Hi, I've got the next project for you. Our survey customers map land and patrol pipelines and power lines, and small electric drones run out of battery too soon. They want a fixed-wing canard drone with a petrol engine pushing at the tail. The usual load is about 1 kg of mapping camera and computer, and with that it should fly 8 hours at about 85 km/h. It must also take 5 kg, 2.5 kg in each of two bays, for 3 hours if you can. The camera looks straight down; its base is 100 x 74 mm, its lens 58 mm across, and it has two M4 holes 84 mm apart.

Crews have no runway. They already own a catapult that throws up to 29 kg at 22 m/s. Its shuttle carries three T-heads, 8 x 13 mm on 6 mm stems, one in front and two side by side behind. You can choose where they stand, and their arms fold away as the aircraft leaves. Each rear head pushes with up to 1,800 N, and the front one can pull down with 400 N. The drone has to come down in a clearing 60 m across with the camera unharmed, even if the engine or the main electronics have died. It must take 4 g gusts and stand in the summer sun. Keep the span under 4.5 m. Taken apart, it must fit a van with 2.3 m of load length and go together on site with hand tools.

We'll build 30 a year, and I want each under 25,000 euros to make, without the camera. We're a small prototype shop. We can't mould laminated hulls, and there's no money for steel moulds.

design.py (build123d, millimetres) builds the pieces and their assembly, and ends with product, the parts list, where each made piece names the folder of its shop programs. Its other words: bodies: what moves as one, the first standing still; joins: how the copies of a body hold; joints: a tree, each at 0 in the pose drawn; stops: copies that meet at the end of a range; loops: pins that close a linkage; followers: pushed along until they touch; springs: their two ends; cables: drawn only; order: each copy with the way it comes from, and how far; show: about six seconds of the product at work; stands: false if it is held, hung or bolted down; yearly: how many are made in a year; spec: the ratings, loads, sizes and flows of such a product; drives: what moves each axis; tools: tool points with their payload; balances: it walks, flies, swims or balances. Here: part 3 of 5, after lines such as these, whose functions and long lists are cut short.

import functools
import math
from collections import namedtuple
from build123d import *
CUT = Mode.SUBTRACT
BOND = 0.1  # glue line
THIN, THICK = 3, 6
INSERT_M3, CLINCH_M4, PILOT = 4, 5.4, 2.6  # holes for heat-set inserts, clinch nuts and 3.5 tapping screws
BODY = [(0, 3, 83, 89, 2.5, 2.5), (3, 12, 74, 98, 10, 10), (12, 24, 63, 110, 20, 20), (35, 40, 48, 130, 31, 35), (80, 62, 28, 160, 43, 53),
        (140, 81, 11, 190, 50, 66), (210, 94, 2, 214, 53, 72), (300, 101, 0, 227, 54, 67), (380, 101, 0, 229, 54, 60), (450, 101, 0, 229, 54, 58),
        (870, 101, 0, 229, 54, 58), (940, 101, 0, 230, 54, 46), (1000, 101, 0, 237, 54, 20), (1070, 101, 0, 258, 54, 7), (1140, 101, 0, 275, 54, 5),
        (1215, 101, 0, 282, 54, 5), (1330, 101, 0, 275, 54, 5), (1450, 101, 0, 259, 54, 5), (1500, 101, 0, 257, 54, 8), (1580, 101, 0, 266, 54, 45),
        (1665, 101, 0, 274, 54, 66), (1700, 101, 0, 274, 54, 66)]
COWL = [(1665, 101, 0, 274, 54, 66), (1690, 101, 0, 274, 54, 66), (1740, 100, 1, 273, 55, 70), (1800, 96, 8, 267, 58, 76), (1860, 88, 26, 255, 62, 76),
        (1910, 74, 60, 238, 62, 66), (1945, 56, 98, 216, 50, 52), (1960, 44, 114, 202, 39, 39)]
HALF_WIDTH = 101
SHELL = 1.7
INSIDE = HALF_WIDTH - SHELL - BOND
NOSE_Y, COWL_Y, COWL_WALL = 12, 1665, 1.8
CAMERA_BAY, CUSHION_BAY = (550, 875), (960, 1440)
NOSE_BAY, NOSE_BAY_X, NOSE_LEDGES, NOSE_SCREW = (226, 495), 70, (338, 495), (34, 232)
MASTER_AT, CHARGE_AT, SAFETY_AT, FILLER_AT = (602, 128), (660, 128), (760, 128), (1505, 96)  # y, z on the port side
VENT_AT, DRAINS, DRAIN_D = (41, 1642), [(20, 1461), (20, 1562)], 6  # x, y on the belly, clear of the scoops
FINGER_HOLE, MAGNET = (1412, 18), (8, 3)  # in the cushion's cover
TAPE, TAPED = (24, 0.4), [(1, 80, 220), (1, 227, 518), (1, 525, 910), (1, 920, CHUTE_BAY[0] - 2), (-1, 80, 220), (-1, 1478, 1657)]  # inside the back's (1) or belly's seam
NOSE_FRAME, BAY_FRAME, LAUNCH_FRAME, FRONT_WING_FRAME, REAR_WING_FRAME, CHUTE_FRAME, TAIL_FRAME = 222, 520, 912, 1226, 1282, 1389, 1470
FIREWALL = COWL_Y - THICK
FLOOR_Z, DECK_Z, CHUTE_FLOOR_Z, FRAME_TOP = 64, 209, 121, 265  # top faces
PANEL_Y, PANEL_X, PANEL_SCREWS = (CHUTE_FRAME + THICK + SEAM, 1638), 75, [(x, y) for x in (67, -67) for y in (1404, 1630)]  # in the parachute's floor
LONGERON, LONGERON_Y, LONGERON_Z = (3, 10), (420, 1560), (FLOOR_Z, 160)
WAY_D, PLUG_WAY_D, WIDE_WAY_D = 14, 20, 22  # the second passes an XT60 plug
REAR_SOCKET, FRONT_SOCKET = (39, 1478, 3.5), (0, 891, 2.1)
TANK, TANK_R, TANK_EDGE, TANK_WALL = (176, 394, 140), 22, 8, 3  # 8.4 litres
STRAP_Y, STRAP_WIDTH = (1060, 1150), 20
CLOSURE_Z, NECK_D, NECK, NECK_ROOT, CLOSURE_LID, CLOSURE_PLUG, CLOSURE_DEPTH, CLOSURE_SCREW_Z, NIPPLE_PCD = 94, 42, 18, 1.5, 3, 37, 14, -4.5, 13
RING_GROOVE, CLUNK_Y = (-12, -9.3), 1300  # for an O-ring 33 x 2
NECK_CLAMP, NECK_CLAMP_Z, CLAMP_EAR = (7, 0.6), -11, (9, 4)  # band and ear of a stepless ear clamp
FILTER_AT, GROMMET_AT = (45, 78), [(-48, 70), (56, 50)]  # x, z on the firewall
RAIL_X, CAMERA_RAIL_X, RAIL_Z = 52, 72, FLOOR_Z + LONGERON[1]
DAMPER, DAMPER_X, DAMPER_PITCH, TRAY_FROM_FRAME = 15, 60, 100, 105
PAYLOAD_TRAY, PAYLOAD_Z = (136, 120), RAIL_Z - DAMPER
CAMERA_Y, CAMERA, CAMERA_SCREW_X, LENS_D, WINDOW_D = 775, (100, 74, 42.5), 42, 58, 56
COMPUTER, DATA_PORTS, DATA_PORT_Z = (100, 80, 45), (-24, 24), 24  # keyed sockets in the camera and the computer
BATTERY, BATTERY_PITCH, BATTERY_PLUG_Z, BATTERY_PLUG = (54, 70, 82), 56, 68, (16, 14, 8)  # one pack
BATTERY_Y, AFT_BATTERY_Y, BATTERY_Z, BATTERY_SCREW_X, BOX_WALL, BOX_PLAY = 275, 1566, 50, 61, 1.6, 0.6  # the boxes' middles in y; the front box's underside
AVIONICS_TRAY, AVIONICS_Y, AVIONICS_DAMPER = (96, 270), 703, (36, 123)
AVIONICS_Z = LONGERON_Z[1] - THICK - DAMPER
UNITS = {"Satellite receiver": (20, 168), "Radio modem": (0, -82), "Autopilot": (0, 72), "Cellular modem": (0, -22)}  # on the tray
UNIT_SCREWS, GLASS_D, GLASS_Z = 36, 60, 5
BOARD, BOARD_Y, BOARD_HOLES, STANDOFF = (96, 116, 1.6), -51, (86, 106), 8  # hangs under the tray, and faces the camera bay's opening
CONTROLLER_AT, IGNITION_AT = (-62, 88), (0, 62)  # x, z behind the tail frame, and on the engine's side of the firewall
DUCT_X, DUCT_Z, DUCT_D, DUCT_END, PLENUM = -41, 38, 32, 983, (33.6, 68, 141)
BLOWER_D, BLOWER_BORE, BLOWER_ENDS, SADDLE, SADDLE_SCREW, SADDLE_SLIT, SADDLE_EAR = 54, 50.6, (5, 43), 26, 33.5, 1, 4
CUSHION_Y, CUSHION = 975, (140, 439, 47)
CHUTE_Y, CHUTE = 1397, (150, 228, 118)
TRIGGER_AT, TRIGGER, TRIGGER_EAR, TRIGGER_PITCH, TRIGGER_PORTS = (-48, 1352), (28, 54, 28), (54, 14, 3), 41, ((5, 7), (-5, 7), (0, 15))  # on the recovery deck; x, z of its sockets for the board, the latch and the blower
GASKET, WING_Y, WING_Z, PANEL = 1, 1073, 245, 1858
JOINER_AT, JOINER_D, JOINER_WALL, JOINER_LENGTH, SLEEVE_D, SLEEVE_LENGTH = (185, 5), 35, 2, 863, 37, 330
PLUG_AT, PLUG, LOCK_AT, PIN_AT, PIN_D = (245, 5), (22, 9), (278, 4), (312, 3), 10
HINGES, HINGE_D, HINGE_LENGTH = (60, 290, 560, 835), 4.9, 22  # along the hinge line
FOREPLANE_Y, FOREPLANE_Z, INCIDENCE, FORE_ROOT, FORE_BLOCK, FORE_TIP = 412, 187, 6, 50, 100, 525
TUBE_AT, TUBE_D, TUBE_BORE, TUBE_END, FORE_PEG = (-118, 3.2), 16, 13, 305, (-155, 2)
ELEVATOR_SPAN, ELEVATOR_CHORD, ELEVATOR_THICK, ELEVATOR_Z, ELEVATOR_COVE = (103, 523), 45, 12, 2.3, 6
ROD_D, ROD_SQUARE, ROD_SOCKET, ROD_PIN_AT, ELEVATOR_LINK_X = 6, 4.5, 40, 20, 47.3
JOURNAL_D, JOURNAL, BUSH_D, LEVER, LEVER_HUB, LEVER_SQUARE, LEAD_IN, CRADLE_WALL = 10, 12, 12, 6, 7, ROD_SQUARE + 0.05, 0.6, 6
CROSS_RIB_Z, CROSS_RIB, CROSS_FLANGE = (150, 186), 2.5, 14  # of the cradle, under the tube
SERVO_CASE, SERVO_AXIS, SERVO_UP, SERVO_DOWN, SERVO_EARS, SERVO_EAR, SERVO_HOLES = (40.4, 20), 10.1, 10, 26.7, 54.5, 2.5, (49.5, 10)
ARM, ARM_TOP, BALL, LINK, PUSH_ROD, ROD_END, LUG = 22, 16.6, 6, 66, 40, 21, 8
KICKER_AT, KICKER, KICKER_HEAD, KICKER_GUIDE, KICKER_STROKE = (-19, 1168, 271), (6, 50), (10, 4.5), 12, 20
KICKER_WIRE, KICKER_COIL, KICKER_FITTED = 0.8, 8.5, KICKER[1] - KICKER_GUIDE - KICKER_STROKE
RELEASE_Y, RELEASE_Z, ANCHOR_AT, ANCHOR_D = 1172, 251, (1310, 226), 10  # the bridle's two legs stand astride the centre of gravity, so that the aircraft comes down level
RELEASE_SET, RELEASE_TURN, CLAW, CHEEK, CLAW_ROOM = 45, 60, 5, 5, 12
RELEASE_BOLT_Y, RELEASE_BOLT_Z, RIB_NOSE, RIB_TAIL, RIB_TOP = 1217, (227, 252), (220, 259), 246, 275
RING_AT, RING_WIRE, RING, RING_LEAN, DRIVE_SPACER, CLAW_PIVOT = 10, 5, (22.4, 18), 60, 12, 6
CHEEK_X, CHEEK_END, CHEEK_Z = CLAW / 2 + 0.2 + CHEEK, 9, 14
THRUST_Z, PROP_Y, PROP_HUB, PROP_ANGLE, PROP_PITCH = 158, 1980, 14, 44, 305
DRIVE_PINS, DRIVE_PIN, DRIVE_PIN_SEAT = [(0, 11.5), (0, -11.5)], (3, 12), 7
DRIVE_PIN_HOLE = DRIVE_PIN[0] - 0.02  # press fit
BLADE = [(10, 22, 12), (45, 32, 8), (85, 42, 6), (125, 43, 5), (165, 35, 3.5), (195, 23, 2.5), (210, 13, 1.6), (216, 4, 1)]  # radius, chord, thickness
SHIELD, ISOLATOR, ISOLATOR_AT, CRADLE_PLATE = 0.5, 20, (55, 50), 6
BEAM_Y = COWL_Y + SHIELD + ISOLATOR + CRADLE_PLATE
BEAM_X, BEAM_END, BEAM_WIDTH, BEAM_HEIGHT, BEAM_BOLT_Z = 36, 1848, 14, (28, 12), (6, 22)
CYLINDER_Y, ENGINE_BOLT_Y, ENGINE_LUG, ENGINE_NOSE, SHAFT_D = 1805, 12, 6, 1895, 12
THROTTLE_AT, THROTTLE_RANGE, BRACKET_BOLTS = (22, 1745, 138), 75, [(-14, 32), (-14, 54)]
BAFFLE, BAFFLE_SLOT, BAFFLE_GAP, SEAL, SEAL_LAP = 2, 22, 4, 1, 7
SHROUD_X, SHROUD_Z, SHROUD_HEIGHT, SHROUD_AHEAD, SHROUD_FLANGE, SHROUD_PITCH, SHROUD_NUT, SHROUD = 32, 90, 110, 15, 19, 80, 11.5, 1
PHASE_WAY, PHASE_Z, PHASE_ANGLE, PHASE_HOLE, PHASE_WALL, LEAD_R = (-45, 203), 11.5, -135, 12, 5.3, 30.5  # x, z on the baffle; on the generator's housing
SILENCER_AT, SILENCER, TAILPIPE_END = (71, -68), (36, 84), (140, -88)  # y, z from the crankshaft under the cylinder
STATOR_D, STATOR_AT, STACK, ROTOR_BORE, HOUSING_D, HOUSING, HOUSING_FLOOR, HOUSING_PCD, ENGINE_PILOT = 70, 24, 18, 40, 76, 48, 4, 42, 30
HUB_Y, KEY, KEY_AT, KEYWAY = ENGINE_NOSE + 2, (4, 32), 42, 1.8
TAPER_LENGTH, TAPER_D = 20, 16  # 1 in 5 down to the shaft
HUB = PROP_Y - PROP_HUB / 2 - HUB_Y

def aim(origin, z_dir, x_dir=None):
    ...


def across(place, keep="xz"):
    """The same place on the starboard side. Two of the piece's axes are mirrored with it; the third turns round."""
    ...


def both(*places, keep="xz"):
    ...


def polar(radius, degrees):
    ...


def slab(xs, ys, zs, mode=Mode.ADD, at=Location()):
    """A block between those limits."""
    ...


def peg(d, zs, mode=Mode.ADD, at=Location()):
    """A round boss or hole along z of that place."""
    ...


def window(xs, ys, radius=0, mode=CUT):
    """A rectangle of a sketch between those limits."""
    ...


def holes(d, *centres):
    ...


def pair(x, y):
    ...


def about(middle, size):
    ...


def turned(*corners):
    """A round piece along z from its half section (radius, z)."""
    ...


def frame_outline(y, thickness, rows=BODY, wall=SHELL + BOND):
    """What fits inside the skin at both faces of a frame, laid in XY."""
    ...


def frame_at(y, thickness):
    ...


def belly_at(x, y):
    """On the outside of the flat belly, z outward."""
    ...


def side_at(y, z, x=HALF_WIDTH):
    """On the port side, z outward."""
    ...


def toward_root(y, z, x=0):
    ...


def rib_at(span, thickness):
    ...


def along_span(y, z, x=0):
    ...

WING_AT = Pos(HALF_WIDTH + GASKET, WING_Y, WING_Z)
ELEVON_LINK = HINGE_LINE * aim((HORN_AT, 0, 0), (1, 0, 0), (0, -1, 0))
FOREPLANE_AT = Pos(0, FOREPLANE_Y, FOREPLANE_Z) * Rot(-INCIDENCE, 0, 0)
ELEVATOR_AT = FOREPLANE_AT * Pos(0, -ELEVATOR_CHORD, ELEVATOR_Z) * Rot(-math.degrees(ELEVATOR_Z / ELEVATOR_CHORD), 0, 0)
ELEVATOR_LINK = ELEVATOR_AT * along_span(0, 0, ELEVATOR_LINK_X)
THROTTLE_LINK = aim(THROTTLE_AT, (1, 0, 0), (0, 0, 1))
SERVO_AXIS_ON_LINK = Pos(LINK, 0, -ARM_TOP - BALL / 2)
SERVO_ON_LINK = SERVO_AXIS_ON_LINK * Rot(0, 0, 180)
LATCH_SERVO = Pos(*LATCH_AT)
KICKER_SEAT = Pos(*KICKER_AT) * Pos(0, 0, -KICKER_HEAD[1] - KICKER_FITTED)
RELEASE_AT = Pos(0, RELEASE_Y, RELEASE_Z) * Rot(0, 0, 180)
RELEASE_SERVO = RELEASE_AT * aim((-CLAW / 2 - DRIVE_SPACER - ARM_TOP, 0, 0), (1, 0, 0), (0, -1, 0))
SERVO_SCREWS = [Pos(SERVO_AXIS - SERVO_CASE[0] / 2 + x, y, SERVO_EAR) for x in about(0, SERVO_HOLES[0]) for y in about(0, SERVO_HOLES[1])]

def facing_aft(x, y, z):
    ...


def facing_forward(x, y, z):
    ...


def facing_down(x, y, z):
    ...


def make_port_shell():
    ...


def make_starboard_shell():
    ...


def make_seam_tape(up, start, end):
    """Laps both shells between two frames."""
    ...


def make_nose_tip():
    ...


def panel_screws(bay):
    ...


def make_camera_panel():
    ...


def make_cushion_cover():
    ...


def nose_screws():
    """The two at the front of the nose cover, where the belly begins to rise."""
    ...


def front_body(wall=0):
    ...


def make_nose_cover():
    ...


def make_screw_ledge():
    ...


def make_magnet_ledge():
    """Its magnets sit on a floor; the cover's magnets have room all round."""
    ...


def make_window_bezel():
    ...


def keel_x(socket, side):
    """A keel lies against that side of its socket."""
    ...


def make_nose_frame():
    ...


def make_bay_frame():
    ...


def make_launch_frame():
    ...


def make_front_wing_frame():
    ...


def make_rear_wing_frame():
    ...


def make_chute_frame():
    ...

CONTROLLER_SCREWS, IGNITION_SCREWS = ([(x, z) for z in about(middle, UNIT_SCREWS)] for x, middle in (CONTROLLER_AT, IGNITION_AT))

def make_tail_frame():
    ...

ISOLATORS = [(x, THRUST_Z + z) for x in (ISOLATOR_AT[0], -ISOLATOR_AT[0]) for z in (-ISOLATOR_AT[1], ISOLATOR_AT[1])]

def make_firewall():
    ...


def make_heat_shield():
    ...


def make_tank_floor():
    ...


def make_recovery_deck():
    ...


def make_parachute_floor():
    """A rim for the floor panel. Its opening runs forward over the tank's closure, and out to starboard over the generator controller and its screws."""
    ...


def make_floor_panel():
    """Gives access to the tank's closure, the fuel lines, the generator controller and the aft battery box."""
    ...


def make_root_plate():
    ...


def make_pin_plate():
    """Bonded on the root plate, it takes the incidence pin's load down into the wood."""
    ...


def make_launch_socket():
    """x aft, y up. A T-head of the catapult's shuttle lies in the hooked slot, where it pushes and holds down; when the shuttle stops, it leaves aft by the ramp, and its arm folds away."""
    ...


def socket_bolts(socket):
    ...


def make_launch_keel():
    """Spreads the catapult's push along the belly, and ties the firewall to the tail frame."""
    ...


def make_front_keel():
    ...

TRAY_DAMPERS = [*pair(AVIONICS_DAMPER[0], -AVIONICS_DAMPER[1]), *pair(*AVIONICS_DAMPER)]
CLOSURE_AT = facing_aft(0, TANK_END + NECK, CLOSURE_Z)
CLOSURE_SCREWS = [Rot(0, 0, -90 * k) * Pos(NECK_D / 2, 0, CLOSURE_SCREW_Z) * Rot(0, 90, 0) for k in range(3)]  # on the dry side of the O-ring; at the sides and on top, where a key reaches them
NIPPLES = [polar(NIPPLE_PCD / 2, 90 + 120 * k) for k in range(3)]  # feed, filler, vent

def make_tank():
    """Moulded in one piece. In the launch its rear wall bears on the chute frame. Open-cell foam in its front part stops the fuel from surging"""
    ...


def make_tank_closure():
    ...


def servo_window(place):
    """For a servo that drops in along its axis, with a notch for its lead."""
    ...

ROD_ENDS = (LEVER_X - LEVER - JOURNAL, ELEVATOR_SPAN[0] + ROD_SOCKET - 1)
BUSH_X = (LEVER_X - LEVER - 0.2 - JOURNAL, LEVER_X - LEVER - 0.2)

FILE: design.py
def make_torque_rod():
    with BuildPart() as rod:
        peg(ROD_D, ROD_ENDS, at=along_span(0, 0))
        with BuildSketch(Plane.YZ.offset(ROD_ENDS[0])):
            Rectangle(10, 10)
            Rectangle(ROD_SQUARE, ROD_SQUARE, mode=CUT)
        extrude(amount=LEVER + JOURNAL + 0.2, mode=CUT)
        with BuildSketch(Plane.YZ.offset(ROD_ENDS[0])):  # lead-in
            Rectangle(ROD_SQUARE - 2 * LEAD_IN, ROD_SQUARE - 2 * LEAD_IN)
        with BuildSketch(Plane.YZ.offset(ROD_ENDS[1])):
            Rectangle(*[ROD_SQUARE + 2 * (ROD_ENDS[1] - ROD_ENDS[0] - LEAD_IN)] * 2)
        loft(mode=Mode.INTERSECT)
        peg(2, (-5, 5), CUT, Pos(ELEVATOR_SPAN[0] + ROD_PIN_AT, 0))
    return rod.part


def lever_outline():
    with BuildSketch() as outline:
        with BuildLine():
            lean = math.degrees(math.acos((LEVER_HUB - 4) / ARM))
            hub, eye = Vector(*polar(LEVER_HUB, lean)), Vector(ARM, 0) + Vector(*polar(4, lean))
            ThreePointArc(hub, (-LEVER_HUB, 0), (hub.X, -hub.Y))
            Line((hub.X, -hub.Y), (eye.X, -eye.Y))
            ThreePointArc((eye.X, -eye.Y), (ARM + 4, 0), eye)
            Line(eye, hub)
        make_face()
    return outline.sketch


def make_elevator_lever():
    """The torque rod's square plugs into it, and a set screw takes out the play; its journal runs in a bush in the cradle."""
    with BuildPart() as lever:
        extrude(lever_outline(), amount=LEVER, dir=(0, 0, -1))
        peg(JOURNAL_D, (-LEVER - JOURNAL, -LEVER))
        slab(about(0, LEVER_SQUARE), about(0, LEVER_SQUARE), (-LEVER - JOURNAL, 0), CUT)
        with Locations((0, 0, 0)):
            CounterSinkHole(ROD_SQUARE / 2, ROD_SQUARE / 2 + LEAD_IN, counter_sink_angle=90)
        peg(3, (-LEVER, 0), CUT, Pos(ARM, 0))
        peg(3, (0, LEVER_HUB + 1), CUT, toward_root(0, -LEVER / 2))
    return lever.part


def cross_rib():
    """The port half of a rib, flanged all round, that takes the foreplane's lift from the cradle's walls into the fuselage's sides."""
    y, (low, high) = (FOREPLANE_AT * along_span(*TUBE_AT)).position.Y, CROSS_RIB_Z
    with BuildPart() as rib:
        slab((0, HALF_WIDTH), about(y, CROSS_FLANGE), CROSS_RIB_Z)
        add(front_body(SHELL + BOND + CROSS_RIB), mode=CUT)
        for zs in ((low, low + CROSS_RIB), (high - CROSS_RIB, high)):
            slab((0, HALF_WIDTH), about(y, CROSS_FLANGE), zs)
        slab((0, HALF_WIDTH), about(y, CROSS_RIB), CROSS_RIB_Z)
        add(front_body(SHELL + BOND), mode=Mode.INTERSECT)
    return rib.part


def make_foreplane_cradle():
    """Bonded between the first two frames and to both shells: carries the tube, the elevators' levers and their servos."""
    servo = ELEVATOR_LINK * SERVO_ON_LINK
    beam, rib = (servo.position.X - LUG, servo.position.X), cross_rib()
    with BuildPart() as cradle:
        with BuildSketch(Plane.YZ.offset(FORE_ROOT - CRADLE_WALL)):
            Polygon((NOSE_FRAME, 178), (347, 182), (347, 205), (300, 213), (250, 209), (NOSE_FRAME, 196), align=None)
        extrude(amount=CRADLE_WALL)
        slab((0, FORE_ROOT), (NOSE_FRAME, NOSE_FRAME + THIN + 3), (170, 196))
        slab((0, FORE_ROOT), (342, 347), (182, 205))
        peg(TUBE_D + 6, (0, FORE_ROOT), at=FOREPLANE_AT * along_span(*TUBE_AT))
        slab(beam, (-22, 170), (-13, 13), at=ELEVATOR_AT)
        slab((0, 40), (BAY_FRAME - 3, BAY_FRAME + 5), (154, 188))
        peg(JOURNAL_D + 8, (beam[0], BUSH_X[1]), at=ELEVATOR_AT * along_span(0, 0))
        slab((0, 60), (NOSE_FRAME + THIN, BAY_FRAME), (100, 250), Mode.INTERSECT)
        add(rib)
        peg(JOURNAL_D + 0.5, (0, FORE_ROOT), CUT, ELEVATOR_AT * along_span(0, 0))
        peg(BUSH_D + BOND, (BUSH_X[0], FORE_ROOT), CUT, ELEVATOR_AT * along_span(0, 0))
        for centre, d in ((TUBE_AT, TUBE_D + 0.2), (FORE_PEG, 5.3)):
            peg(d, (0, FORE_ROOT), CUT, FOREPLANE_AT * along_span(*centre))
        servo_window(servo)
        for screw in SERVO_SCREWS:
            peg(PILOT, (-SERVO_EAR - LUG - 1, 0), CUT, servo * screw)
        mirror(about=Plane.YZ)
    return cradle.part


# Power unit

BEAM_BOLTS = [(x, z) for x in (BEAM_X, -BEAM_X) for z in BEAM_BOLT_Z]
BEAM_SIDE = [(0, 0), (BEAM_END - BEAM_Y, 0), (BEAM_END - BEAM_Y, BEAM_HEIGHT[1]), (18, BEAM_HEIGHT[0]), (0, BEAM_HEIGHT[0])]
BEAM_SLOT = ((32, 11), (78, 11), 10)  # two centres and the width
ENGINE_BOLTS = [(x, y) for x in (BEAM_X, -BEAM_X) for y in about(CYLINDER_Y, 2 * ENGINE_BOLT_Y)]

def make_cradle_plate():
    """About the thrust line."""
    with BuildPart() as plate:
        with BuildSketch():
            RectangleRounded(2 * ISOLATOR_AT[0] + 22, 2 * ISOLATOR_AT[1] + 22, 11)
            window((-42, 42), (-48, -8), 10)
            window((-24, 24), (-20, 22), 10)
            window((4, 40), (34, 52), 8)
            holes(6.6, *((x, z - THRUST_Z) for x, z in ISOLATORS))
            holes(5.5, *BEAM_BOLTS)
            holes(4, *BRACKET_BOLTS)
        extrude(amount=CRADLE_PLATE / 2, both=True)
    return plate.part


def make_engine_beam():
    """x aft from the cradle plate, y up from the engine's lugs."""
    with BuildPart() as beam:
        with BuildSketch():
            Polygon(*BEAM_SIDE, align=None)
            with Locations((Vector(*BEAM_SLOT[0]) + Vector(*BEAM_SLOT[1])) / 2):
                SlotCenterToCenter(math.dist(*BEAM_SLOT[:2]), BEAM_SLOT[2], mode=CUT)
        extrude(amount=BEAM_WIDTH / 2, both=True)
        for y in BEAM_BOLT_Z:
            peg(5, (0, 14), CUT, along_span(y, 0))
        for _, y in ENGINE_BOLTS[:2]:
            peg(5, (0, BEAM_HEIGHT[0]), CUT, facing_aft(y - BEAM_Y, 0, 0))
        peg(4, (-12, 0), CUT, along_span(BEAM_BOLT_Z[0], 0, BEAM_END - BEAM_Y))
    return beam.part


SHROUD_AT = along_span(CYLINDER_Y, SHROUD_Z, SHROUD_X)
SHROUD_SCREWS = [Pos(0, y, SHROUD) for y in about(0, SHROUD_PITCH)]
SHROUD_NUTS = [toward_root(y, SHROUD_NUT, BEAM_END - CYLINDER_Y - SHROUD) for y in about(0, SHROUD_PITCH)]
BAFFLE_SCREWS = [*pair(BEAM_X, THRUST_Z + BEAM_BOLT_Z[0]), *(centre for z in about(SHROUD_Z, SHROUD_PITCH) for centre in pair(SHROUD_X + SHROUD_NUT, z))]


def baffle_slot():
    window(about(0, 2 * BAFFLE_SLOT), (-30, THRUST_Z + BAFFLE_SLOT), BAFFLE_SLOT - 0.5)


def make_cooling_baffle():
    """Closes the cowl behind the cylinder. Its slot lies between the two shrouds, so that the scoops' air must pass the fins and the head."""
    with BuildPart() as baffle:
        with BuildSketch():
            add(frame_outline(BEAM_END, BAFFLE, COWL, COWL_WALL + BAFFLE_GAP))
            baffle_slot()
            holes(4.5, *BAFFLE_SCREWS)
            holes(WAY_D, PHASE_WAY)
        extrude(amount=BAFFLE / 2, both=True)
    return baffle.part


def make_baffle_seal():
    """Bonded round the baffle's rim, it wipes the cowl and lets the engine move."""
    with BuildPart() as seal:
        with BuildSketch():
            add(frame_outline(BEAM_END + BAFFLE, SEAL, COWL, COWL_WALL + 0.2))
            add(frame_outline(BEAM_END + BAFFLE, SEAL, COWL, COWL_WALL + BAFFLE_GAP + SEAL_LAP), mode=CUT)
            baffle_slot()
        extrude(amount=SEAL / 2, both=True)
    return seal.part


def make_cylinder_shroud():
    """x aft, z outward. Screwed to the cylinder 1 off its fins, it carries the baffle's lower half."""
    back = BEAM_END - CYLINDER_Y
    with BuildPart() as shroud:
        with BuildSketch(Plane.XZ) as section:
            Polygon((-SHROUD_AHEAD, 0), (back, 0), (back, SHROUD_FLANGE), (back - SHROUD, SHROUD_FLANGE), (back - SHROUD, SHROUD), (-SHROUD_AHEAD, SHROUD), align=None)
            for corner, radius in (((back, 0, 0), 2 * SHROUD), ((back - SHROUD, SHROUD, 0), SHROUD)):
                fillet(section.vertices().sort_by_distance(corner)[0], radius)
        extrude(amount=SHROUD_HEIGHT / 2, both=True)
        for places, d in ((SHROUD_SCREWS, 4.5), (SHROUD_NUTS, CLINCH_M4)):
            for place in places:
                peg(d, (-SHROUD, 0), CUT, place)
    return shroud.part


def make_throttle_bracket():
    servo = THROTTLE_LINK * SERVO_ON_LINK
    x, y, z = servo.position
    with BuildPart() as bracket:
        with BuildSketch(Plane.YZ.offset(x - LUG)):
            Polygon((BEAM_Y, z - 21), (y + 14, z - 21), (y + 14, z + 41), (y - 14, z + 41), (BEAM_Y, z + 15), align=None)
            holes(20, (BEAM_Y + 24, z))
        extrude(amount=LUG)
        servo_window(servo)
        slab((-21, x), (BEAM_Y, BEAM_Y + 4), (z - 21, z + 15))
        for across_x, up in BRACKET_BOLTS:
            peg(4.5, (0, 4), CUT, facing_aft(across_x, BEAM_Y, THRUST_Z + up))
        for screw in SERVO_SCREWS:
            peg(PILOT, (-SERVO_EAR - LUG - 1, 0), CUT, servo * screw)
    return bracket.part


HOUSING_SCREWS = [polar(HOUSING_PCD / 2, 45 + 90 * k) for k in range(4)]
HOUSING_VENTS = [polar(29, 90 * k) for k in range(4)]
PHASE_EXIT = Rot(0, 0, PHASE_ANGLE) * Pos(HOUSING_D / 2, 0, PHASE_Z) * Rot(0, 90, 0)
HOUSING_BORES = [(STATOR_D + 0.05, STATOR_AT), (STATOR_D - 3, HOUSING_FLOOR), (ENGINE_PILOT, 0)]  # diameter, z of its floor


def make_generator_housing():
    with BuildPart() as housing:
        peg(HOUSING_D, (0, HOUSING))
        for d, floor in HOUSING_BORES:
            peg(d, (floor, HOUSING), CUT)
        chamfer(housing.edges().group_by(Axis.Z)[-1], 0.5)
        for centres, d in ((HOUSING_SCREWS, 4.5), (HOUSING_VENTS, 6)):
            for centre in centres:
                peg(d, (0, HOUSING_FLOOR), CUT, Pos(*centre))
        peg(PHASE_HOLE, (-7, 1), CUT, PHASE_EXIT)
    return housing.part


ROTOR_SEAT = (ENGINE_NOSE + STATOR_AT - 2 - HUB_Y, ENGINE_NOSE + STATOR_AT + STACK + 2 - HUB_Y)
ROTOR_FIT = ROTOR_BORE + 0.07  # press fit
HUB_TAPER = [(SHAFT_D / 2, TAPER_LENGTH), (TAPER_D / 2, 0)]
HUB_FRONT = [(13.5, 0), (14, 0.5), (14, ROTOR_SEAT[0]), (19.5, ROTOR_SEAT[0]), (ROTOR_FIT / 2, ROTOR_SEAT[0] + 0.5), (ROTOR_FIT / 2, ROTOR_SEAT[1]), (22.5, ROTOR_SEAT[1])]
HUB_REAR = [(22.5, ROTOR_SEAT[1] + 3), (16, ROTOR_SEAT[1] + 3), (16, HUB - 0.5), (15.5, HUB)]


def make_propeller_hub():
    """The propeller's nut draws it onto the crankshaft's taper, which takes the firing pulses; the key backs that up. It carries the generator's rotor and drives the propeller."""
    with BuildPart() as hub:
        add(turned(*HUB_TAPER, *HUB_FRONT, *HUB_REAR, (SHAFT_D / 2, HUB)))
        slab((0, SHAFT_D / 2 + KEYWAY), about(0, KEY[0]), (0, HUB), CUT)  # keyway to DIN 6885
        for centre in DRIVE_PINS:
            peg(DRIVE_PIN_HOLE, (HUB - DRIVE_PIN_SEAT, HUB), CUT, Pos(*centre))
    return hub.part


PROP_WASHER = [(4.1, 0), (16.5, 0), (16.5, 2), (12, 14), (10, 14), (10, 3), (4.1, 3)]


def make_propeller_washer():
    """Its cone takes the rubber cup of a ground starter."""
    return turned(*PROP_WASHER)


# Bought parts

def screw(d, length, head, height, dome=0):
    """The head stands on z = 0, the shank points to -z."""
    crown = [(head / 2, height * 0.2), (head * 0.42, height * 0.6), (head * 0.27, height)] if dome else [(head / 2, height * 0.9), (head * 0.45, height)]
    with BuildPart() as piece:
        add(turned((0, -length), (d * 0.38, -length), (d / 2, d * 0.12 - length), (d / 2, 0), (head / 2, 0), *crown, (0, height)))
        with BuildSketch(Plane.XY.offset(height)):
            RegularPolygon(d * (0.32 if dome else 0.4), 6, major_radius=False)
        extrude(amount=-height * 0.55, mode=CUT)
    return piece.part


def make_cap_screw(d, length):
    return screw(d, length, {3: 5.5, 4: 7, 5: 8.5, 6: 10}[d], d)


def make_button_screw(d, length):
    return screw(d, length, 1.9 * d, 0.55 * d, dome=1)


def make_tapping_screw(length):
    with BuildPart() as piece:
        add(turned((0, -length), (0.35, -length), (1.75, 2.8 - length), (1.75, 0), (3.3, 0), (3.3, 1.7), (2.25, 2.9), (0, 2.9)))
        slab((-1.8, 1.8), (-0.4, 0.4), (1.4, 3), CUT)
        slab((-0.4, 0.4), (-1.8, 1.8), (1.4, 3), CUT)
    return piece.part


def make_set_screw(d, length):
    with BuildPart() as piece:
        add(make_rod(d, length))
        with BuildSketch():
            RegularPolygon(d / 4, 6, major_radius=False)
        extrude(amount=-2, mode=CUT)
    return piece.part


def make_shoulder_screw():
    """The head stands on z = 0."""
    with BuildPart() as piece:
        add(screw(KICKER[0], KICKER[1], *KICKER_HEAD))
        peg(KICKER[0], (-KICKER[1], 0))
        add(make_rod(5, KICKER[1] + 9.5))
    return piece.part


def make_thumb_screw(d, length):
    with BuildPart() as piece:
        add(turned((0, -length), (d * 0.38, -length), (d / 2, d * 0.12 - length), (d / 2, 0), (2 * d, 0), (2 * d, d / 2 + 1.5), (0, d / 2 + 1.5)))
        with PolarLocations(2 * d, 18):
            Box(0.6, 0.8, 20, mode=CUT)
    return piece.part


def make_nut(d, flats, height, collar=0):
    with BuildPart() as nut:
        with BuildSketch():
            RegularPolygon(flats / 2, 6, major_radius=False)
        extrude(amount=height)
        if collar:
            peg(flats - 1, (height, height + collar))
        peg(d, (0, height + collar), CUT)
    return nut.part


def make_tube(outer, bore, start, end):
    """Carbon tube, washers, inserts and spacers, along z."""
    return turned((bore / 2, start), (outer / 2, start), (outer / 2, end), (bore / 2, end))


def make_pin(d, length):
    return turned((0, 0), (d * 0.4, 0), (d / 2, d / 10), (d / 2, length - d / 10), (d * 0.4, length), (0, length))


def make_rod(d, length):
    return turned((0, -length), (d * 0.38, -length), (d / 2, d * 0.12 - length), (d / 2, 0), (0, 0))


def make_disc(d, height):
    return turned((0, 0), (d / 2, 0), (d / 2, height), (0, height))


def make_strip(length, width, height):
    with BuildPart() as strip:
        Box(length, width, height)
    return strip.part


def make_tee_nut(d, flange, barrel, sheet, height=8):
    """The flange lies on the wood at z = 0."""
    with BuildPart() as nut:
        peg(flange, (0, sheet))
        peg(barrel, (sheet - height, 0))
        peg(d, (-height, sheet), CUT)
    return nut.part


def make_o_ring():
    with BuildPart() as ring:
        Torus(CLOSURE_PLUG / 2 - 0.78, 1)
    return ring.part


def make_neck_clamp():
    """Crimped round the tank's neck over the O-ring, it keeps the bore to size when petrol swells the polyethylene"""
    (width, sheet), (ear, height), r = NECK_CLAMP, CLAMP_EAR, NECK_D / 2
    with BuildPart() as clamp:
        with BuildSketch():
            Circle(r + sheet)
            window(about(0, ear), (r - sheet, r + height), 1.5, Mode.ADD)
            window(about(0, ear - 2 * sheet), (r + sheet, r + height - sheet), 1.5 - sheet)
            holes(NECK_D, (0, 0))
        extrude(amount=width / 2, both=True)
    return clamp.part


def make_grommet(hole, wall):
    r = hole / 2
    return turned((r - 2, -2), (r - 0.5, -2), (r + 1, 0), (r, 0), (r, wall), (r + 2.5, wall), (r + 2.5, wall + 2), (r - 2, wall + 2))


def make_clinch_nut():
    return turned((2, -0.9), (CLINCH_M4 / 2, -0.9), (CLINCH_M4 / 2, 0), (3.95, 0), (3.95, 2), (2, 2))


def make_rubber_mount(d, thread, depth):
    with BuildPart() as mount:
        add(turned((0, 0), (d / 2, 0), (d / 2, 2), (d / 2 - 1, d / 2), (d / 2, d - 2), (d / 2, d), (0, d)))
        peg(thread, (0, depth), CUT)
        peg(thread, (d - depth, d), CUT)
    return mount.part


def make_servo():
    """The ears' underside is z = 0, the output's axis z; the lead leaves at +x."""
    middle = SERVO_AXIS - SERVO_CASE[0] / 2
    with BuildPart() as case:
        slab(about(middle, SERVO_CASE[0]), about(0, SERVO_CASE[1]), (-SERVO_DOWN, SERVO_UP))
        slab(about(middle, SERVO_EARS), about(0, SERVO_CASE[1]), (0, SERVO_EAR))
        for place in SERVO_SCREWS:
            peg(4.4, (-SERVO_EAR, 0), CUT, place)
        peg(13, (SERVO_UP, SERVO_UP + 1.6))
        peg(10, (SERVO_UP, SERVO_UP + 1.6), at=Pos(-8, 0))
        peg(6.1, (SERVO_UP - 4, SERVO_UP + 1.6), CUT)
    return case.part


def make_servo_output():
    """The output shaft with its splined aluminium arm and the arm's screw."""
    with BuildPart() as output:
        peg(6, (SERVO_UP - 3.9, ARM_TOP))
        peg(9, (SERVO_UP + 2.1, ARM_TOP))
        with BuildSketch(Plane.XY.offset(ARM_TOP)):
            with Locations((ARM / 2, 0)):
                SlotCenterToCenter(ARM, 7)
            holes(3, (ARM, 0))
        extrude(amount=-3.5)
        peg(5.4, (ARM_TOP, ARM_TOP + 1.5))
    return output.part


def make_rod_end():
    """The ball's middle is the origin, its bore runs along y, the shank points to -z."""
    with BuildPart() as body:
        peg(12, about(0, 4.5), at=Rot(90, 0, 0))
        peg(5.4, (-ROD_END, -5))
        with BuildSketch(Plane.XY.offset(-ROD_END)):
            RegularPolygon(2.75, 6, major_radius=False)
        extrude(amount=3)
        peg(3, (-ROD_END, 10 - ROD_END), CUT)
        Sphere(4, mode=CUT)
    return body.part


def make_rod_end_ball():
    with BuildPart() as ball:
        Sphere(3.97)
        Box(8, BALL, 8, mode=Mode.INTERSECT)
        peg(3, about(0, BALL), CUT, Rot(90, 0, 0))
    return ball.part


def make_hinge_fork():
    """The hinge's axis is x; this half points to -y."""
    with BuildPart() as fork:
        peg(HINGE_D, (-HINGE_LENGTH, -2.2), at=facing_aft(0, 0, 0))
        for xs in ((-2, -1), (1, 2)):
            slab(xs, (-2.5, 0), (-1.2, 1.2))
            peg(2.8, xs, at=along_span(0, 0))
        peg(1.2, (-1.5, 1.5), at=along_span(0, 0))
    return fork.part


def make_hinge_eye():
    with BuildPart() as eye:
        peg(HINGE_D, (2.2, HINGE_LENGTH), at=facing_aft(0, 0, 0))
        slab((-0.95, 0.95), (0, 2.5), (-1.2, 1.2))
        peg(2.8, (-0.95, 0.95), at=along_span(0, 0))
        peg(1.3, (-1, 1), CUT, along_span(0, 0))
    return eye.part


def make_wing_plug():
    """z = 0 is the face of the root rib; the keyed tongue points to -z."""
    with BuildPart() as plug:
        with BuildSketch():
            RectangleRounded(*PLUG, 2)
        extrude(amount=12)
        slab((-8, 8), (-2, 2), (-9, 0))
        slab((4, 8), (-3, 3), (-9, 0))
    return plug.part


def make_wing_socket():
    with BuildPart() as socket:
        with BuildSketch():
            RectangleRounded(*PLUG, 2)
        extrude(amount=-13)
        slab((-8.1, 8.1), (-2.1, 2.1), (-8.5, 0), CUT)
        slab((3.9, 8.1), (-3.1, 3.1), (-8.5, 0), CUT)
    return socket.part


ENGINE_AT = Pos(0, CYLINDER_Y, THRUST_Z)
CARBURETTOR = (THROTTLE_AT[1] - CYLINDER_Y, THROTTLE_AT[2] - THRUST_Z)
ENGINE_BOSSES = both(*(along_span(0, z - THRUST_Z, SHROUD_X) for z in about(SHROUD_Z, SHROUD_PITCH)))


def make_engine():
    """Four-stroke, bore 40, stroke 31.8, hung with its cylinder down; about the crankshaft above the cylinder."""
    nose, crank = ENGINE_NOSE - CYLINDER_Y, facing_aft(0, 0, 0)
    with BuildPart() as engine:
        add(crank * turned((0, -38), (24, -38), (24, -33), (28, -33), (28, 28), (21, 38), (17, nose - 8), (26, nose - 8), (26, nose),
                           (ENGINE_PILOT / 2 - 0.02, nose), (ENGINE_PILOT / 2 - 0.02, nose + 1.5), (0, nose + 1.5)))
        slab(about(0, 2 * BEAM_X + 14), about(0, 2 * ENGINE_BOLT_Y + 16), (-ENGINE_LUG, 0))
        peg(47, (-100, -12))
        for z in range(-96, -40, 5):  # cooling fins
            peg(62, (z, z + 1.5))
        slab((-26, 26), (-26, 26), (-117, -99))  # head
        for x in (-12, 12):  # rocker covers and push rod tubes
            slab(about(x, 15), (-10, 40), (-128, -115))
            peg(7, (-118, -18), at=Pos(x, 35.5))
        slab((-16, 16), (22, 41), (-30, -8))  # cam box
        peg(11, (-46, -25), at=facing_aft(15, 0, -108))  # spark plug and cap
        slab((-12, 12), about(CARBURETTOR[0], 26), about(CARBURETTOR[1], 26))
        slab((-6, 6), (CARBURETTOR[0], -36), (-14, -8))
        peg(17, (CARBURETTOR[0] - 26, CARBURETTOR[0]), at=facing_aft(0, 0, CARBURETTOR[1]))
        peg(11, (CARBURETTOR[0] - 26, CARBURETTOR[0]), CUT, facing_aft(0, 0, CARBURETTOR[1]))
        with BuildLine() as inlet:
            FilletPolyline((-4, CARBURETTOR[0], -30), (-4, CARBURETTOR[0], -108), (-4, -24, -108), radius=20)
        with BuildSketch(Plane((-4, CARBURETTOR[0], -30))):
            Circle(6)
        sweep(path=inlet.wire())
        peg(12.1, (-8, 12), CUT, along_span(*CARBURETTOR))
        peg(SHAFT_D + 0.06, (20, nose + 2), CUT, crank)
        peg(18.1, (nose - 10, nose + 2), CUT, crank)
        for place in ENGINE_BOSSES:
            peg(9, (-12, 0), at=place)
            peg(4, (-9, 0), CUT, place)
        for x, y in ENGINE_BOLTS:
            peg(5.5, (-ENGINE_LUG, 0), CUT, Pos(x, y - CYLINDER_Y))
        for centre in HOUSING_SCREWS:
            peg(4, (nose - 8, nose), CUT, crank * Pos(*centre))
    return engine.part


def make_silencer():
    """Lies across the cowl behind the baffle, in the air that leaves; the tailpipe ends outside."""
    (y, z), r, half = SILENCER_AT, SILENCER[0] / 2, SILENCER[1] / 2
    tail = aim((0, y, z), (0, TAILPIPE_END[0] - y, TAILPIPE_END[1] - z), (1, 0, 0))
    with BuildPart() as silencer:
        add(along_span(y, z) * turned((0, -half), (r - 6, -half), (r, 6 - half), (r, half - 6), (r - 6, half), (0, half)))
        with BuildLine() as header:
            FilletPolyline((0, 26, -108), (0, 42, -108), (0, y, z), radius=15)
        with BuildSketch(Plane((0, 26, -108), z_dir=(0, 1, 0))):
            Circle(5)
        sweep(path=header.wire())
        peg(10, (0, math.dist(SILENCER_AT, TAILPIPE_END)), at=tail)
        peg(8, (r, 100), CUT, tail)
    return silencer.part


def key_outline():
    with BuildSketch(Plane.YZ.offset(SHAFT_D / 2 - 2.5)) as outline:
        with Locations((0, KEY_AT)):
            SlotOverall(KEY[1], KEY[0], rotation=90)
    return outline.sketch


def make_crankshaft():
    """z = 0 is the large end of the hub's taper; the propeller thread is M8."""
    with BuildPart() as shaft:
        add(turned((0, -70), (6, -70), (6, -11.9), (9, -11.9), (9, -1.5), (TAPER_D / 2 + 0.15, -1.5), (5.99, TAPER_LENGTH + 0.1), (5.99, HUB - 8), (4, HUB - 6), (4, HUB + 27.5), (3.2, HUB + 28.3), (0, HUB + 28.3)))
        extrude(key_outline(), amount=KEY[0], dir=(1, 0, 0), mode=CUT)
    return shaft.part


def make_key():
    with BuildPart() as key:
        extrude(key_outline(), amount=KEY[0], dir=(1, 0, 0))
    return key.part


def make_throttle_barrel():
    """With its lever; z = 0 is the face that the ball link bears on."""
    with BuildPart() as barrel:
        peg(12, (-26.9, -4))
        with BuildSketch():
            with Locations((ARM / 2, 0)):
                SlotCenterToCenter(ARM, 8)
            holes(3, (ARM, 0))
        extrude(amount=-4)
    return barrel.part


def make_stator():
    with BuildPart() as stator:
        add(turned((26.8, -5), (33, -5), (33, 0), (STATOR_D / 2, 0), (STATOR_D / 2, STACK), (33, STACK), (33, STACK + 5), (26.8, STACK + 5), (26.8, STACK), (25.5, STACK), (25.5, 0), (26.8, 0)))
        with Locations((0, 0, STACK + 5)):
            with PolarLocations(30, 18):
                Box(8, 1, 7, mode=CUT)  # between the coils
        slab((26.8, LEAD_R), (-4, 4), (PHASE_Z - STATOR_AT - 4, -4), at=Rot(0, 0, PHASE_ANGLE))  # holds its leads
    return stator.part


def make_rotor():
    with BuildPart() as rotor:
        add(make_tube(49.8, ROTOR_BORE, -2, STACK + 2))
        with PolarLocations(24.9, 20):
            Box(4, 0.5, 60, mode=CUT)  # between the magnets
    return rotor.part


def make_propeller():
    """Turns anticlockwise seen from behind, as the engine does, and so tightens its nut."""
    sections = []
    for radius, chord, thick in BLADE:
        twist = min(math.degrees(math.atan2(PROP_PITCH, 2 * math.pi * radius)), 40) * min(radius / BLADE[1][0], 1)
        faces = [Edge.make_bezier((0, chord / 2, 0), (0, chord / 2, side * thick * 0.75), (0, -chord / 10, side * thick * 0.6), (0, -chord / 2, side * 0.2)) for side in (1, -1)]
        sections.append(Pos(radius, 0, 0) * Rot(-twist, 0, 0) * Wire([faces[0], Edge.make_line(faces[0] @ 1, faces[1] @ 1), faces[1]]))
    blade = Solid.make_loft(sections)
    with BuildPart() as propeller:
        peg(36, about(0, PROP_HUB), at=Rot(0, 0, 90))
        add([blade, blade.rotate(Axis.Z, 180)])
        for zs in ((PROP_HUB / 2, 20), (-20, -PROP_HUB / 2)):
            peg(34, zs, CUT, Rot(0, 0, 90))
        peg(8.05, about(0, PROP_HUB), CUT)
        for centre in DRIVE_PINS:
            peg(DRIVE_PIN[0] + BOND, (-PROP_HUB / 2, -1), CUT, Pos(*centre))
    return propeller.part


def make_blower():
    """z runs with the air."""
    with BuildPart() as blower:
        add(make_tube(BLOWER_D, BLOWER_BORE, *BLOWER_ENDS))
        peg(24, (22, 43))
        with Locations((0, 0, 34)):
            with PolarLocations(18.5, 3):
                Box(14.5, 1.5, 14)
        peg(3.1, (22, 36), CUT)
    return blower.part


def make_blower_rotor():
    with BuildPart() as rotor:
        add(turned((0, 6), (6, 7), (11, 12), (11, 21.7), (1.5, 21.7), (1.5, 35.8), (0, 35.8)))
        for k in range(7):
            slab((9, 24), (-5, 5), (-0.5, 0.5), at=Rot(0, 0, k * 360 / 7) * Pos(0, 0, 16) * Rot(-40, 0, 0))
    return rotor.part


def make_cushion():
    with BuildPart() as pack:
        slab(about(0, CUSHION[0]), (CUSHION_Y, CUSHION_Y + CUSHION[1]), (FLOOR_Z - THIN - CUSHION[2], FLOOR_Z - THIN))
        fillet(pack.edges().filter_by(Axis.Y).group_by(Axis.Z)[0], 18)
        for y in STRAP_Y:
            slab((-90, 90), (y - STRAP_WIDTH / 2 - 1, y + STRAP_WIDTH / 2 + 12), (FLOOR_Z - THIN - 1.5, FLOOR_Z), CUT)
        peg(DUCT_D + BOND, (CUSHION_Y, DUCT_END + 20), CUT, facing_aft(DUCT_X, 0, DUCT_Z))  # neck
    return pack.part


def make_parachute():
    with BuildPart() as pack:
        slab(about(0, CHUTE[0]), (0, CHUTE[1]), (0, CHUTE[2]))
        fillet(pack.edges(), 16)
    return pack.part


def make_bridle_ring():
    """The middle of its lower bar is the origin."""
    with BuildPart() as ring:
        with BuildSketch(Plane.XZ) as middle:
            with Locations((0, RING[1] / 2)):
                RectangleRounded(*RING, 3)
        add(Solid.sweep(Face(Wire.make_circle(RING_WIRE / 2, Plane.YZ)), middle.sketch.wire()))
    return ring.part


def make_tank_strap():
    with BuildPart() as strap:
        with BuildSketch():
            for grow, mode in ((1, Mode.ADD), (0, CUT)):
                with BuildSketch(mode=mode) as loop:
                    window(about(0, TANK[0] + 2 * grow), (FLOOR_Z - THIN - grow, FLOOR_Z + TANK[2] + grow), mode=Mode.ADD)
                    fillet(loop.vertices().group_by(Axis.Y)[-1], TANK_R + grow)
            window((-12, 12), (FLOOR_Z + TANK[2] + 0.5, FLOOR_Z + TANK[2] + 4), mode=Mode.ADD)  # buckle
        extrude(amount=STRAP_WIDTH / 2, both=True)
    return strap.part


NIPPLE_THREAD = CLOSURE_LID + CLOSURE_DEPTH
NIPPLE_TAIL = NIPPLE_THREAD + 8


def make_nipple():
    """Threaded M5 below z = 0, with a tail for 3 mm hose at each end."""
    with BuildPart() as nipple:
        add(turned((0, -NIPPLE_TAIL), (1.7, -NIPPLE_TAIL), (1.7, -NIPPLE_THREAD), (2.5, -NIPPLE_THREAD), (2.5, 3), (1.7, 3), (1.7, 7), (2.1, 7), (1.5, 11), (0, 11)))
        add(make_nut(4, 7, 3))
        peg(2, (-NIPPLE_TAIL, 11), CUT)
    return nipple.part


def make_clunk():
    return turned((1, 0), (3, 0), (6, 3), (6, 15), (2, 18), (2, 24), (1, 24))


def make_bulkhead_fitting(thread, flange, proud, inside, bore):
    """Its flange stands on z = 0; the thread passes the wall toward -z."""
    return turned((bore / 2, -inside), (thread / 2, -inside), (thread / 2, 0), (flange / 2, 0), (flange / 2, proud - 0.5), (flange / 2 - 0.5, proud), (bore / 2, proud))


def make_key_plug(d, length):
    """Its bayonet pin holds it in the socket until it is turned."""
    with BuildPart() as plug:
        add(turned((0, -length), (d / 2, -length), (d / 2, 2), (d / 2 + 2.5, 2), (d / 2 + 2.5, 4), (0, 4)))
        peg(2.5, about(0, d + 2), at=along_span(0, 1.5 - length))
    return plug.part


def make_panel_socket(thread, inside, bore, depth):
    """Its flange stands on z = 0; its bayonet groove and its terminals lie at its closed end."""
    flange, groove = thread / 2 + 2, bore / 2 + 1.2
    return turned((0, -inside), (thread / 2, -inside), (thread / 2, 0), (flange, 0), (flange, 1.5), (flange - 0.5, 2), (bore / 2, 2),
                  (bore / 2, 3.3 - depth), (groove, 3.3 - depth), (groove, -depth), (0, -depth))


def make_pitot_tube():
    return turned((0.8, 0), (2, 0), (2, 40), (0.8, 40))


def make_battery():
    with BuildPart() as pack:
        slab(about(0, BATTERY[0]), about(0, BATTERY[1]), (0, BATTERY[2]))
        fillet(pack.edges().filter_by(Axis.Z), 10)
        slab(about(0, BATTERY_PLUG[0]), (0, BATTERY[1] / 2 + BATTERY_PLUG[1]), about(BATTERY_PLUG_Z, BATTERY_PLUG[2]))  # keyed plug
    return pack.part


def make_parachute_trigger():
    """Screwed down by its two ears; its keyed sockets face -y."""
    with BuildPart() as trigger:
        slab(about(0, TRIGGER[0]), about(0, TRIGGER[1]), (0, TRIGGER[2]))
        slab(about(0, TRIGGER_EAR[0]), about(0, TRIGGER_EAR[1]), (0, TRIGGER_EAR[2]))
        fillet(trigger.edges().filter_by(Axis.Z), 2)
        for x in about(0, TRIGGER_PITCH):
            peg(5.5, (0, TRIGGER_EAR[2]), CUT, Pos(x, 0))
        for x, z in TRIGGER_PORTS:
            slab(about(x, 8), (-TRIGGER[1] / 2, 5 - TRIGGER[1] / 2), about(z, 6), CUT)
    return trigger.part


def make_camera():
    """Looks down; its face lies on the tray at z = 0."""
    with BuildPart() as camera:
        slab(about(0, CAMERA[0]), about(0, CAMERA[1]), (0, CAMERA[2]))
        fillet(camera.edges().filter_by(Axis.Z), 5)
        add(turned((0, 0), (LENS_D / 2, 0), (LENS_D / 2, -14), (27, -15), (27, -44), (22, -44), (20, -41), (0, -41)))
        for x in DATA_PORTS:
            slab(about(x, 10), (-CAMERA[1] / 2, 4 - CAMERA[1] / 2), about(DATA_PORT_Z, 6), CUT)
        for x, _ in pair(CAMERA_SCREW_X, 0):
            peg(4, (0, 7), CUT, Pos(x, 0))
    return camera.part


def make_payload_computer():
    with BuildPart() as computer:
        slab(about(0, COMPUTER[0]), about(0, COMPUTER[1]), (0, COMPUTER[2]))
        fillet(computer.edges().filter_by(Axis.Z), 4)
        with Locations((0, 0, COMPUTER[2])):
            with GridLocations(8, 0, 11, 1):
                Box(4, COMPUTER[1], 12, mode=CUT)  # between the cooling fins
        for x in (*DATA_PORTS, 0):
            slab(about(x, 10), (COMPUTER[1] / 2 - 4, COMPUTER[1] / 2), about(DATA_PORT_Z, 6), CUT)
        for x, _ in pair(CAMERA_SCREW_X, 0):
            peg(4, (0, 7), CUT, Pos(x, 0))
    return computer.part


def make_case(width, length, height, ribs=0, aerial=False):
    """An electronic unit: tapped M3 from below, with a keyed socket on top."""
    with BuildPart() as case:
        slab(about(0, width), about(0, length), (0, height))
        fillet(case.edges().filter_by(Axis.Z), 4)
        for k in range(ribs):
            slab(about((k + 1) * width / (ribs + 1) - width / 2, 2), (-length / 2, length / 2 - 14), (height - 4, height), CUT)
        slab((-8, 8), about(length / 2 - 8, 6), (height - 5, height), CUT)
        for y in about(0, UNIT_SCREWS):
            peg(3, (0, 6), CUT, Pos(0, y))
        if aerial:
            peg(6, (height - 6, height), CUT)
    return case.part


def make_aerial():
    return turned((0, -5), (3, -5), (3, 0), (4.5, 0), (4.5, 12), (3.5, 14), (3, 50), (0, 51))


def make_helix_aerial():
    return turned((0, -5), (3, -5), (3, 0), (5, 0), (5, 6), (13, 8), (13, 46), (10, 50), (0, 50))


# Where the copies stand. Port copies come before starboard ones.

def on_wings(*places, keep="xy"):
    return both(*(WING_AT * place for place in places), keep=keep)


def on_foreplanes(*places, keep="xy"):
    return both(*(FOREPLANE_AT * place for place in places), keep=keep)


def level(top, thickness, y=0):
    return Pos(0, y, top - thickness / 2)


def lifted(places, height):
    return [place * Pos(0, 0, height) for place in places]


STARBOARD_WING_AT = across(WING_AT, "yz")
CAMERA_AT, NOSE_TRAY_Y = Pos(0, CAMERA_Y, PAYLOAD_Z), BAY_FRAME - TRAY_FROM_FRAME
AVIONICS_AT = Pos(0, AVIONICS_Y, AVIONICS_Z)
HOUSING_AT = facing_aft(0, ENGINE_NOSE, THRUST_Z)
CLAW_AT = RELEASE_AT * along_span(0, 0)
CLAW_PIN_AT = CLAW_AT * Rot(0, 0, RELEASE_SET) * Pos(ARM, 0, CLAW / 2)

# Linkages: the place, and the angle at which both arms stand
LINKAGES = {"port elevon": (WING_AT * ELEVON_LINK, 90), "starboard elevon": (across(WING_AT * ELEVON_LINK), -90),
            "port elevator": (ELEVATOR_LINK, -90), "starboard elevator": (across(ELEVATOR_LINK), 90), "throttle": (THROTTLE_LINK, 90 + THROTTLE_RANGE / 2)}
LINK_AT = [place * Pos(*polar(ARM, angle)) for place, angle in LINKAGES.values()]
ROD_END_AT = [link * aim((x, 0, 0), (way, 0, 0), (0, 1, 0)) for link in LINK_AT for x, way in ((0, -1), (LINK, 1))]
SERVO_AT = [*(place * SERVO_ON_LINK for place, _ in LINKAGES.values()), LATCH_SERVO, RELEASE_SERVO]
OUTPUT_AT = [*(place * SERVO_AXIS_ON_LINK * Rot(0, 0, angle) for place, angle in LINKAGES.values()), LATCH_SERVO * Rot(0, 0, -90), RELEASE_SERVO * Rot(0, 0, 180 + RELEASE_SET)]

RAIL_AT = both(across(level(RAIL_Z + THICK, THICK, BAY_FRAME) * Rot(0, 0, 180), "xy"), keep="xy")
DAMPER_AT = [*(Pos(x, middle + y, PAYLOAD_Z) for middle in (CAMERA_Y, NOSE_TRAY_Y) for x in (DAMPER_X, -DAMPER_X) for y in about(0, DAMPER_PITCH)),
             *(AVIONICS_AT * Pos(*centre) for centre in TRAY_DAMPERS)]
UNIT_AT = [AVIONICS_AT * Pos(*centre) for centre in UNITS.values()]
BOARD_AT = AVIONICS_AT * Pos(0, BOARD_Y, -THIN - STANDOFF) * Rot(0, 180, 0)
CONTROLLER_PLACE, IGNITION_PLACE = (facing_aft(x, y, z) for (x, z), y in ((CONTROLLER_AT, TAIL_FRAME + THICK), (IGNITION_AT, COWL_Y + SHIELD)))
ENGINE_BOX_SCREW_AT = [facing_forward(x, y, z) for screws, y in ((CONTROLLER_SCREWS, TAIL_FRAME), (IGNITION_SCREWS, FIREWALL)) for x, z in screws]
BELLY_SCREW_AT = [*panel_screws(CAMERA_BAY), *panel_screws(NOSE_LEDGES), *nose_screws()]
LAUNCH_SOCKET_AT = [along_span(y, z, hand * x) for hand, (x, y, z) in ((1, REAR_SOCKET), (-1, REAR_SOCKET), (1, FRONT_SOCKET))]

LAUNCH_BOLT_AT = [*both(*(toward_root(y, z, keel_x(REAR_SOCKET, -1)[0]) for y, z in socket_bolts(REAR_SOCKET))), *(along_span(y, z, keel_x(FRONT_SOCKET, 1)[1]) for y, z in socket_bolts(FRONT_SOCKET))]
RELEASE_SCREW_AT = [toward_root(y, z, -CHEEK_X - THIN) for y, z in (*((RELEASE_BOLT_Y, z) for z in RELEASE_BOLT_Z), ANCHOR_AT)]
TRIGGER_PLACE = Pos(*TRIGGER_AT, DECK_Z)
COVER_MAGNET_AT = lifted(panel_screws(CUSHION_BAY), -SHELL - BOND - MAGNET[1])
KICKER_SHOULDER = KICKER_SEAT * Pos(0, 0, KICKER_FITTED)
SHROUD_SCREW_AT, SHROUD_NUT_AT = (both(*(SHROUD_AT * place for place in places)) for places in (SHROUD_SCREWS, SHROUD_NUTS))
BATTERY_SCREW_AT = [facing_down(x, y, BATTERY_Z) for x, y in pair(BATTERY_SCREW_X, BATTERY_Y)]
ISOLATOR_BOLT_AT = [facing_forward(x, FIREWALL, z) for x, z in ISOLATORS]
UNDER = Rot(180, 0, 0)


def ledge_screws(place):
    screws = [place * screw for screw in panel_screws((0, 0))[:2]]
    return sorted(screws, key=lambda screw: -screw.position.X)


def ledges_at(bay):
    return [Pos(0, bay[0], 0), Pos(0, bay[1], 0) * Rot(0, 0, 180)]


if __name__ == "__main__":
    assembly = Compound(children=[
        make_port_shell(),  # Port shell-1
        make_starboard_shell(),  # Starboard shell-1
        make_seam_tape(*TAPED[0]),  # Seam tape 1-1
        make_seam_tape(*TAPED[1]),  # Seam tape 2-1
        make_seam_tape(*TAPED[2]),  # Seam tape 3-1
        make_seam_tape(*TAPED[3]),  # Seam tape 4-1
        make_seam_tape(*TAPED[4]),  # Seam tape 5-1
        make_seam_tape(*TAPED[5]),  # Seam tape 6-1
        make_nose_tip(),  # Nose tip-1
        facing_aft(0, 0, sum(BODY[0][2:4]) / 2) * make_pitot_tube(),  # Pitot tube-1
        frame_at(NOSE_FRAME, THIN) * make_nose_frame(),  # Nose frame-1
        frame_at(BAY_FRAME, THIN) * make_bay_frame(),  # Bay frame-1
        frame_at(LAUNCH_FRAME, THICK) * make_launch_frame(),  # Launch frame-1
        frame_at(FRONT_WING_FRAME, THICK) * make_front_wing_frame(),  # Front wing frame-1
        frame_at(REAR_WING_FRAME, THICK) * make_rear_wing_frame(),  # Rear wing frame-1
        frame_at(CHUTE_FRAME, THICK) * make_chute_frame(),  # Chute frame-1
        frame_at(TAIL_FRAME, THICK) * make_tail_frame(),  # Tail frame-1
        frame_at(FIREWALL, THICK) * make_firewall(),  # Firewall-1
        frame_at(COWL_Y, SHIELD) * make_heat_shield(),  # Heat shield-1
        level(FLOOR_Z, THIN) * make_tank_floor(),  # Tank floor-1
        level(DECK_Z, THIN) * make_recovery_deck(),  # Recovery deck-1
        level(CHUTE_FLOOR_Z, THIN) * make_parachute_floor(),  # Parachute floor-1
        level(CHUTE_FLOOR_Z + THIN, THIN) * make_floor_panel(),  # Floor panel-1
        *[facing_down(x, y, CHUTE_FLOOR_Z - THIN) * make_tee_nut(4, 15, 5.3, 1.1, 6) for x, y in PANEL_SCREWS],  # Floor nut
        *[Pos(x, y, CHUTE_FLOOR_Z + THIN) * make_button_screw(4, 8) for x, y in PANEL_SCREWS],  # Floor screw
        *[place * make_strip(LONGERON_Y[1] - LONGERON_Y[0], *LONGERON) for place in both(*(Pos(INSIDE - LONGERON[0] / 2, sum(LONGERON_Y) / 2, z + LONGERON[1] / 2) * Rot(0, 0, 90) for z in LONGERON_Z))],  # Longeron
        *[place * make_root_plate() for place in both(rib_at(INSIDE - THICK, THICK), keep="xy")],  # Root plate
        *[place * make_pin_plate() for place in both(rib_at(INSIDE - THICK - THIN, THIN), keep="xy")],  # Pin plate
        WING_AT * along_span(*JOINER_AT, -WING_AT.position.X) * make_tube(SLEEVE_D, JOINER_D + 0.1, -HALF_WIDTH, HALF_WIDTH),  # Centre sleeve-1
        WING_AT * along_span(*JOINER_AT, -WING_AT.position.X) * make_tube(JOINER_D, JOINER_D - 2 * JOINER_WALL, *about(0, JOINER_LENGTH)),  # Wing joiner-1
        *[place * make_wing_socket() for place in on_wings(along_span(*PLUG_AT, -GASKET), keep="xz")],  # Wing socket
        *[place * make_launch_socket() for place in LAUNCH_SOCKET_AT],  # Launch socket
        *[place * make_launch_keel() for place in both(rib_at(keel_x(REAR_SOCKET, -1)[0], THICK), keep="xy")],  # Launch keel
        rib_at(keel_x(FRONT_SOCKET, 1)[0], THICK) * make_front_keel(),  # Front keel-1
        *[place * make_tube(10, 5.3, 0, 1) for place in LAUNCH_BOLT_AT],  # Frame washer
        *[place * make_cap_screw(5, 20) for place in lifted(LAUNCH_BOLT_AT, 1)],  # Launch screw
        *[place * make_screw_ledge() for place in ledges_at(CAMERA_BAY) + ledges_at(NOSE_LEDGES)],  # Screw ledge
        *[place * make_magnet_ledge() for place in ledges_at(CUSHION_BAY)],  # Magnet ledge
        *[place * make_tube(INSERT_M3, 3, -4, 0) for place in lifted(BELLY_SCREW_AT, -SHELL - BOND)],  # Ledge insert
        make_camera_panel(),  # Camera panel-1
        Pos(0, CAMERA_Y) * make_window_bezel(),  # Window bezel-1
        Pos(0, CAMERA_Y, GLASS_Z) * make_disc(GLASS_D, 2),  # Camera window-1
        make_nose_cover(),  # Nose cover-1
        *[place * make_button_screw(3, 6) for place in BELLY_SCREW_AT],  # Panel screw
        make_cushion_cover(),  # Cushion cover-1
        *[place * make_disc(*MAGNET) for place in COVER_MAGNET_AT[:2] + lifted(COVER_MAGNET_AT, -MAGNET[1])],  # Magnet
        *[place * make_disc(*MAGNET) for place in COVER_MAGNET_AT[2:]],  # Peel magnet

        make_tank(),  # Tank-1
        *[frame_at(y - STRAP_WIDTH / 2, STRAP_WIDTH) * make_tank_strap() for y in STRAP_Y],  # Tank strap
        CLOSURE_AT * make_tank_closure(),  # Tank closure-1
        CLOSURE_AT * Pos(0, 0, sum(RING_GROOVE) / 2) * make_o_ring(),  # Closure O-ring-1
        CLOSURE_AT * Pos(0, 0, NECK_CLAMP_Z) * make_neck_clamp(),  # Neck clamp-1
        *[CLOSURE_AT * place * make_button_screw(3, 8) for place in CLOSURE_SCREWS],  # Closure screw
        *[CLOSURE_AT * Pos(*centre, CLOSURE_LID) * make_nipple() for centre in NIPPLES],  # Fuel nipple
        facing_aft(0, CLUNK_Y, FLOOR_Z + TANK_WALL + 6) * make_clunk(),  # Fuel pick-up-1
        facing_aft(FILTER_AT[0], COWL_Y + SHIELD, FILTER_AT[1]) * make_bulkhead_fitting(8, 18, 30, 16, 3),  # Fuel filter-1
        facing_forward(FILTER_AT[0], FIREWALL, FILTER_AT[1]) * make_nut(8, 13, 4),  # Filter nut-1
        side_at(*FILLER_AT) * make_bulkhead_fitting(12, 18, 2, 22, 5),  # Filler valve-1
        belly_at(*VENT_AT) * make_bulkhead_fitting(6, 10, 1, 14, 2.5),  # Tank vent-1
        belly_at(*VENT_AT) * facing_down(0, 0, -SHELL) * make_nut(6, 10, 3),  # Vent nut-1
        side_at(*SAFETY_AT) * make_panel_socket(12, 20, 8.05, 10.5),  # Safety socket-1
        side_at(*SAFETY_AT) * make_key_plug(8, 10),  # Safety plug-1
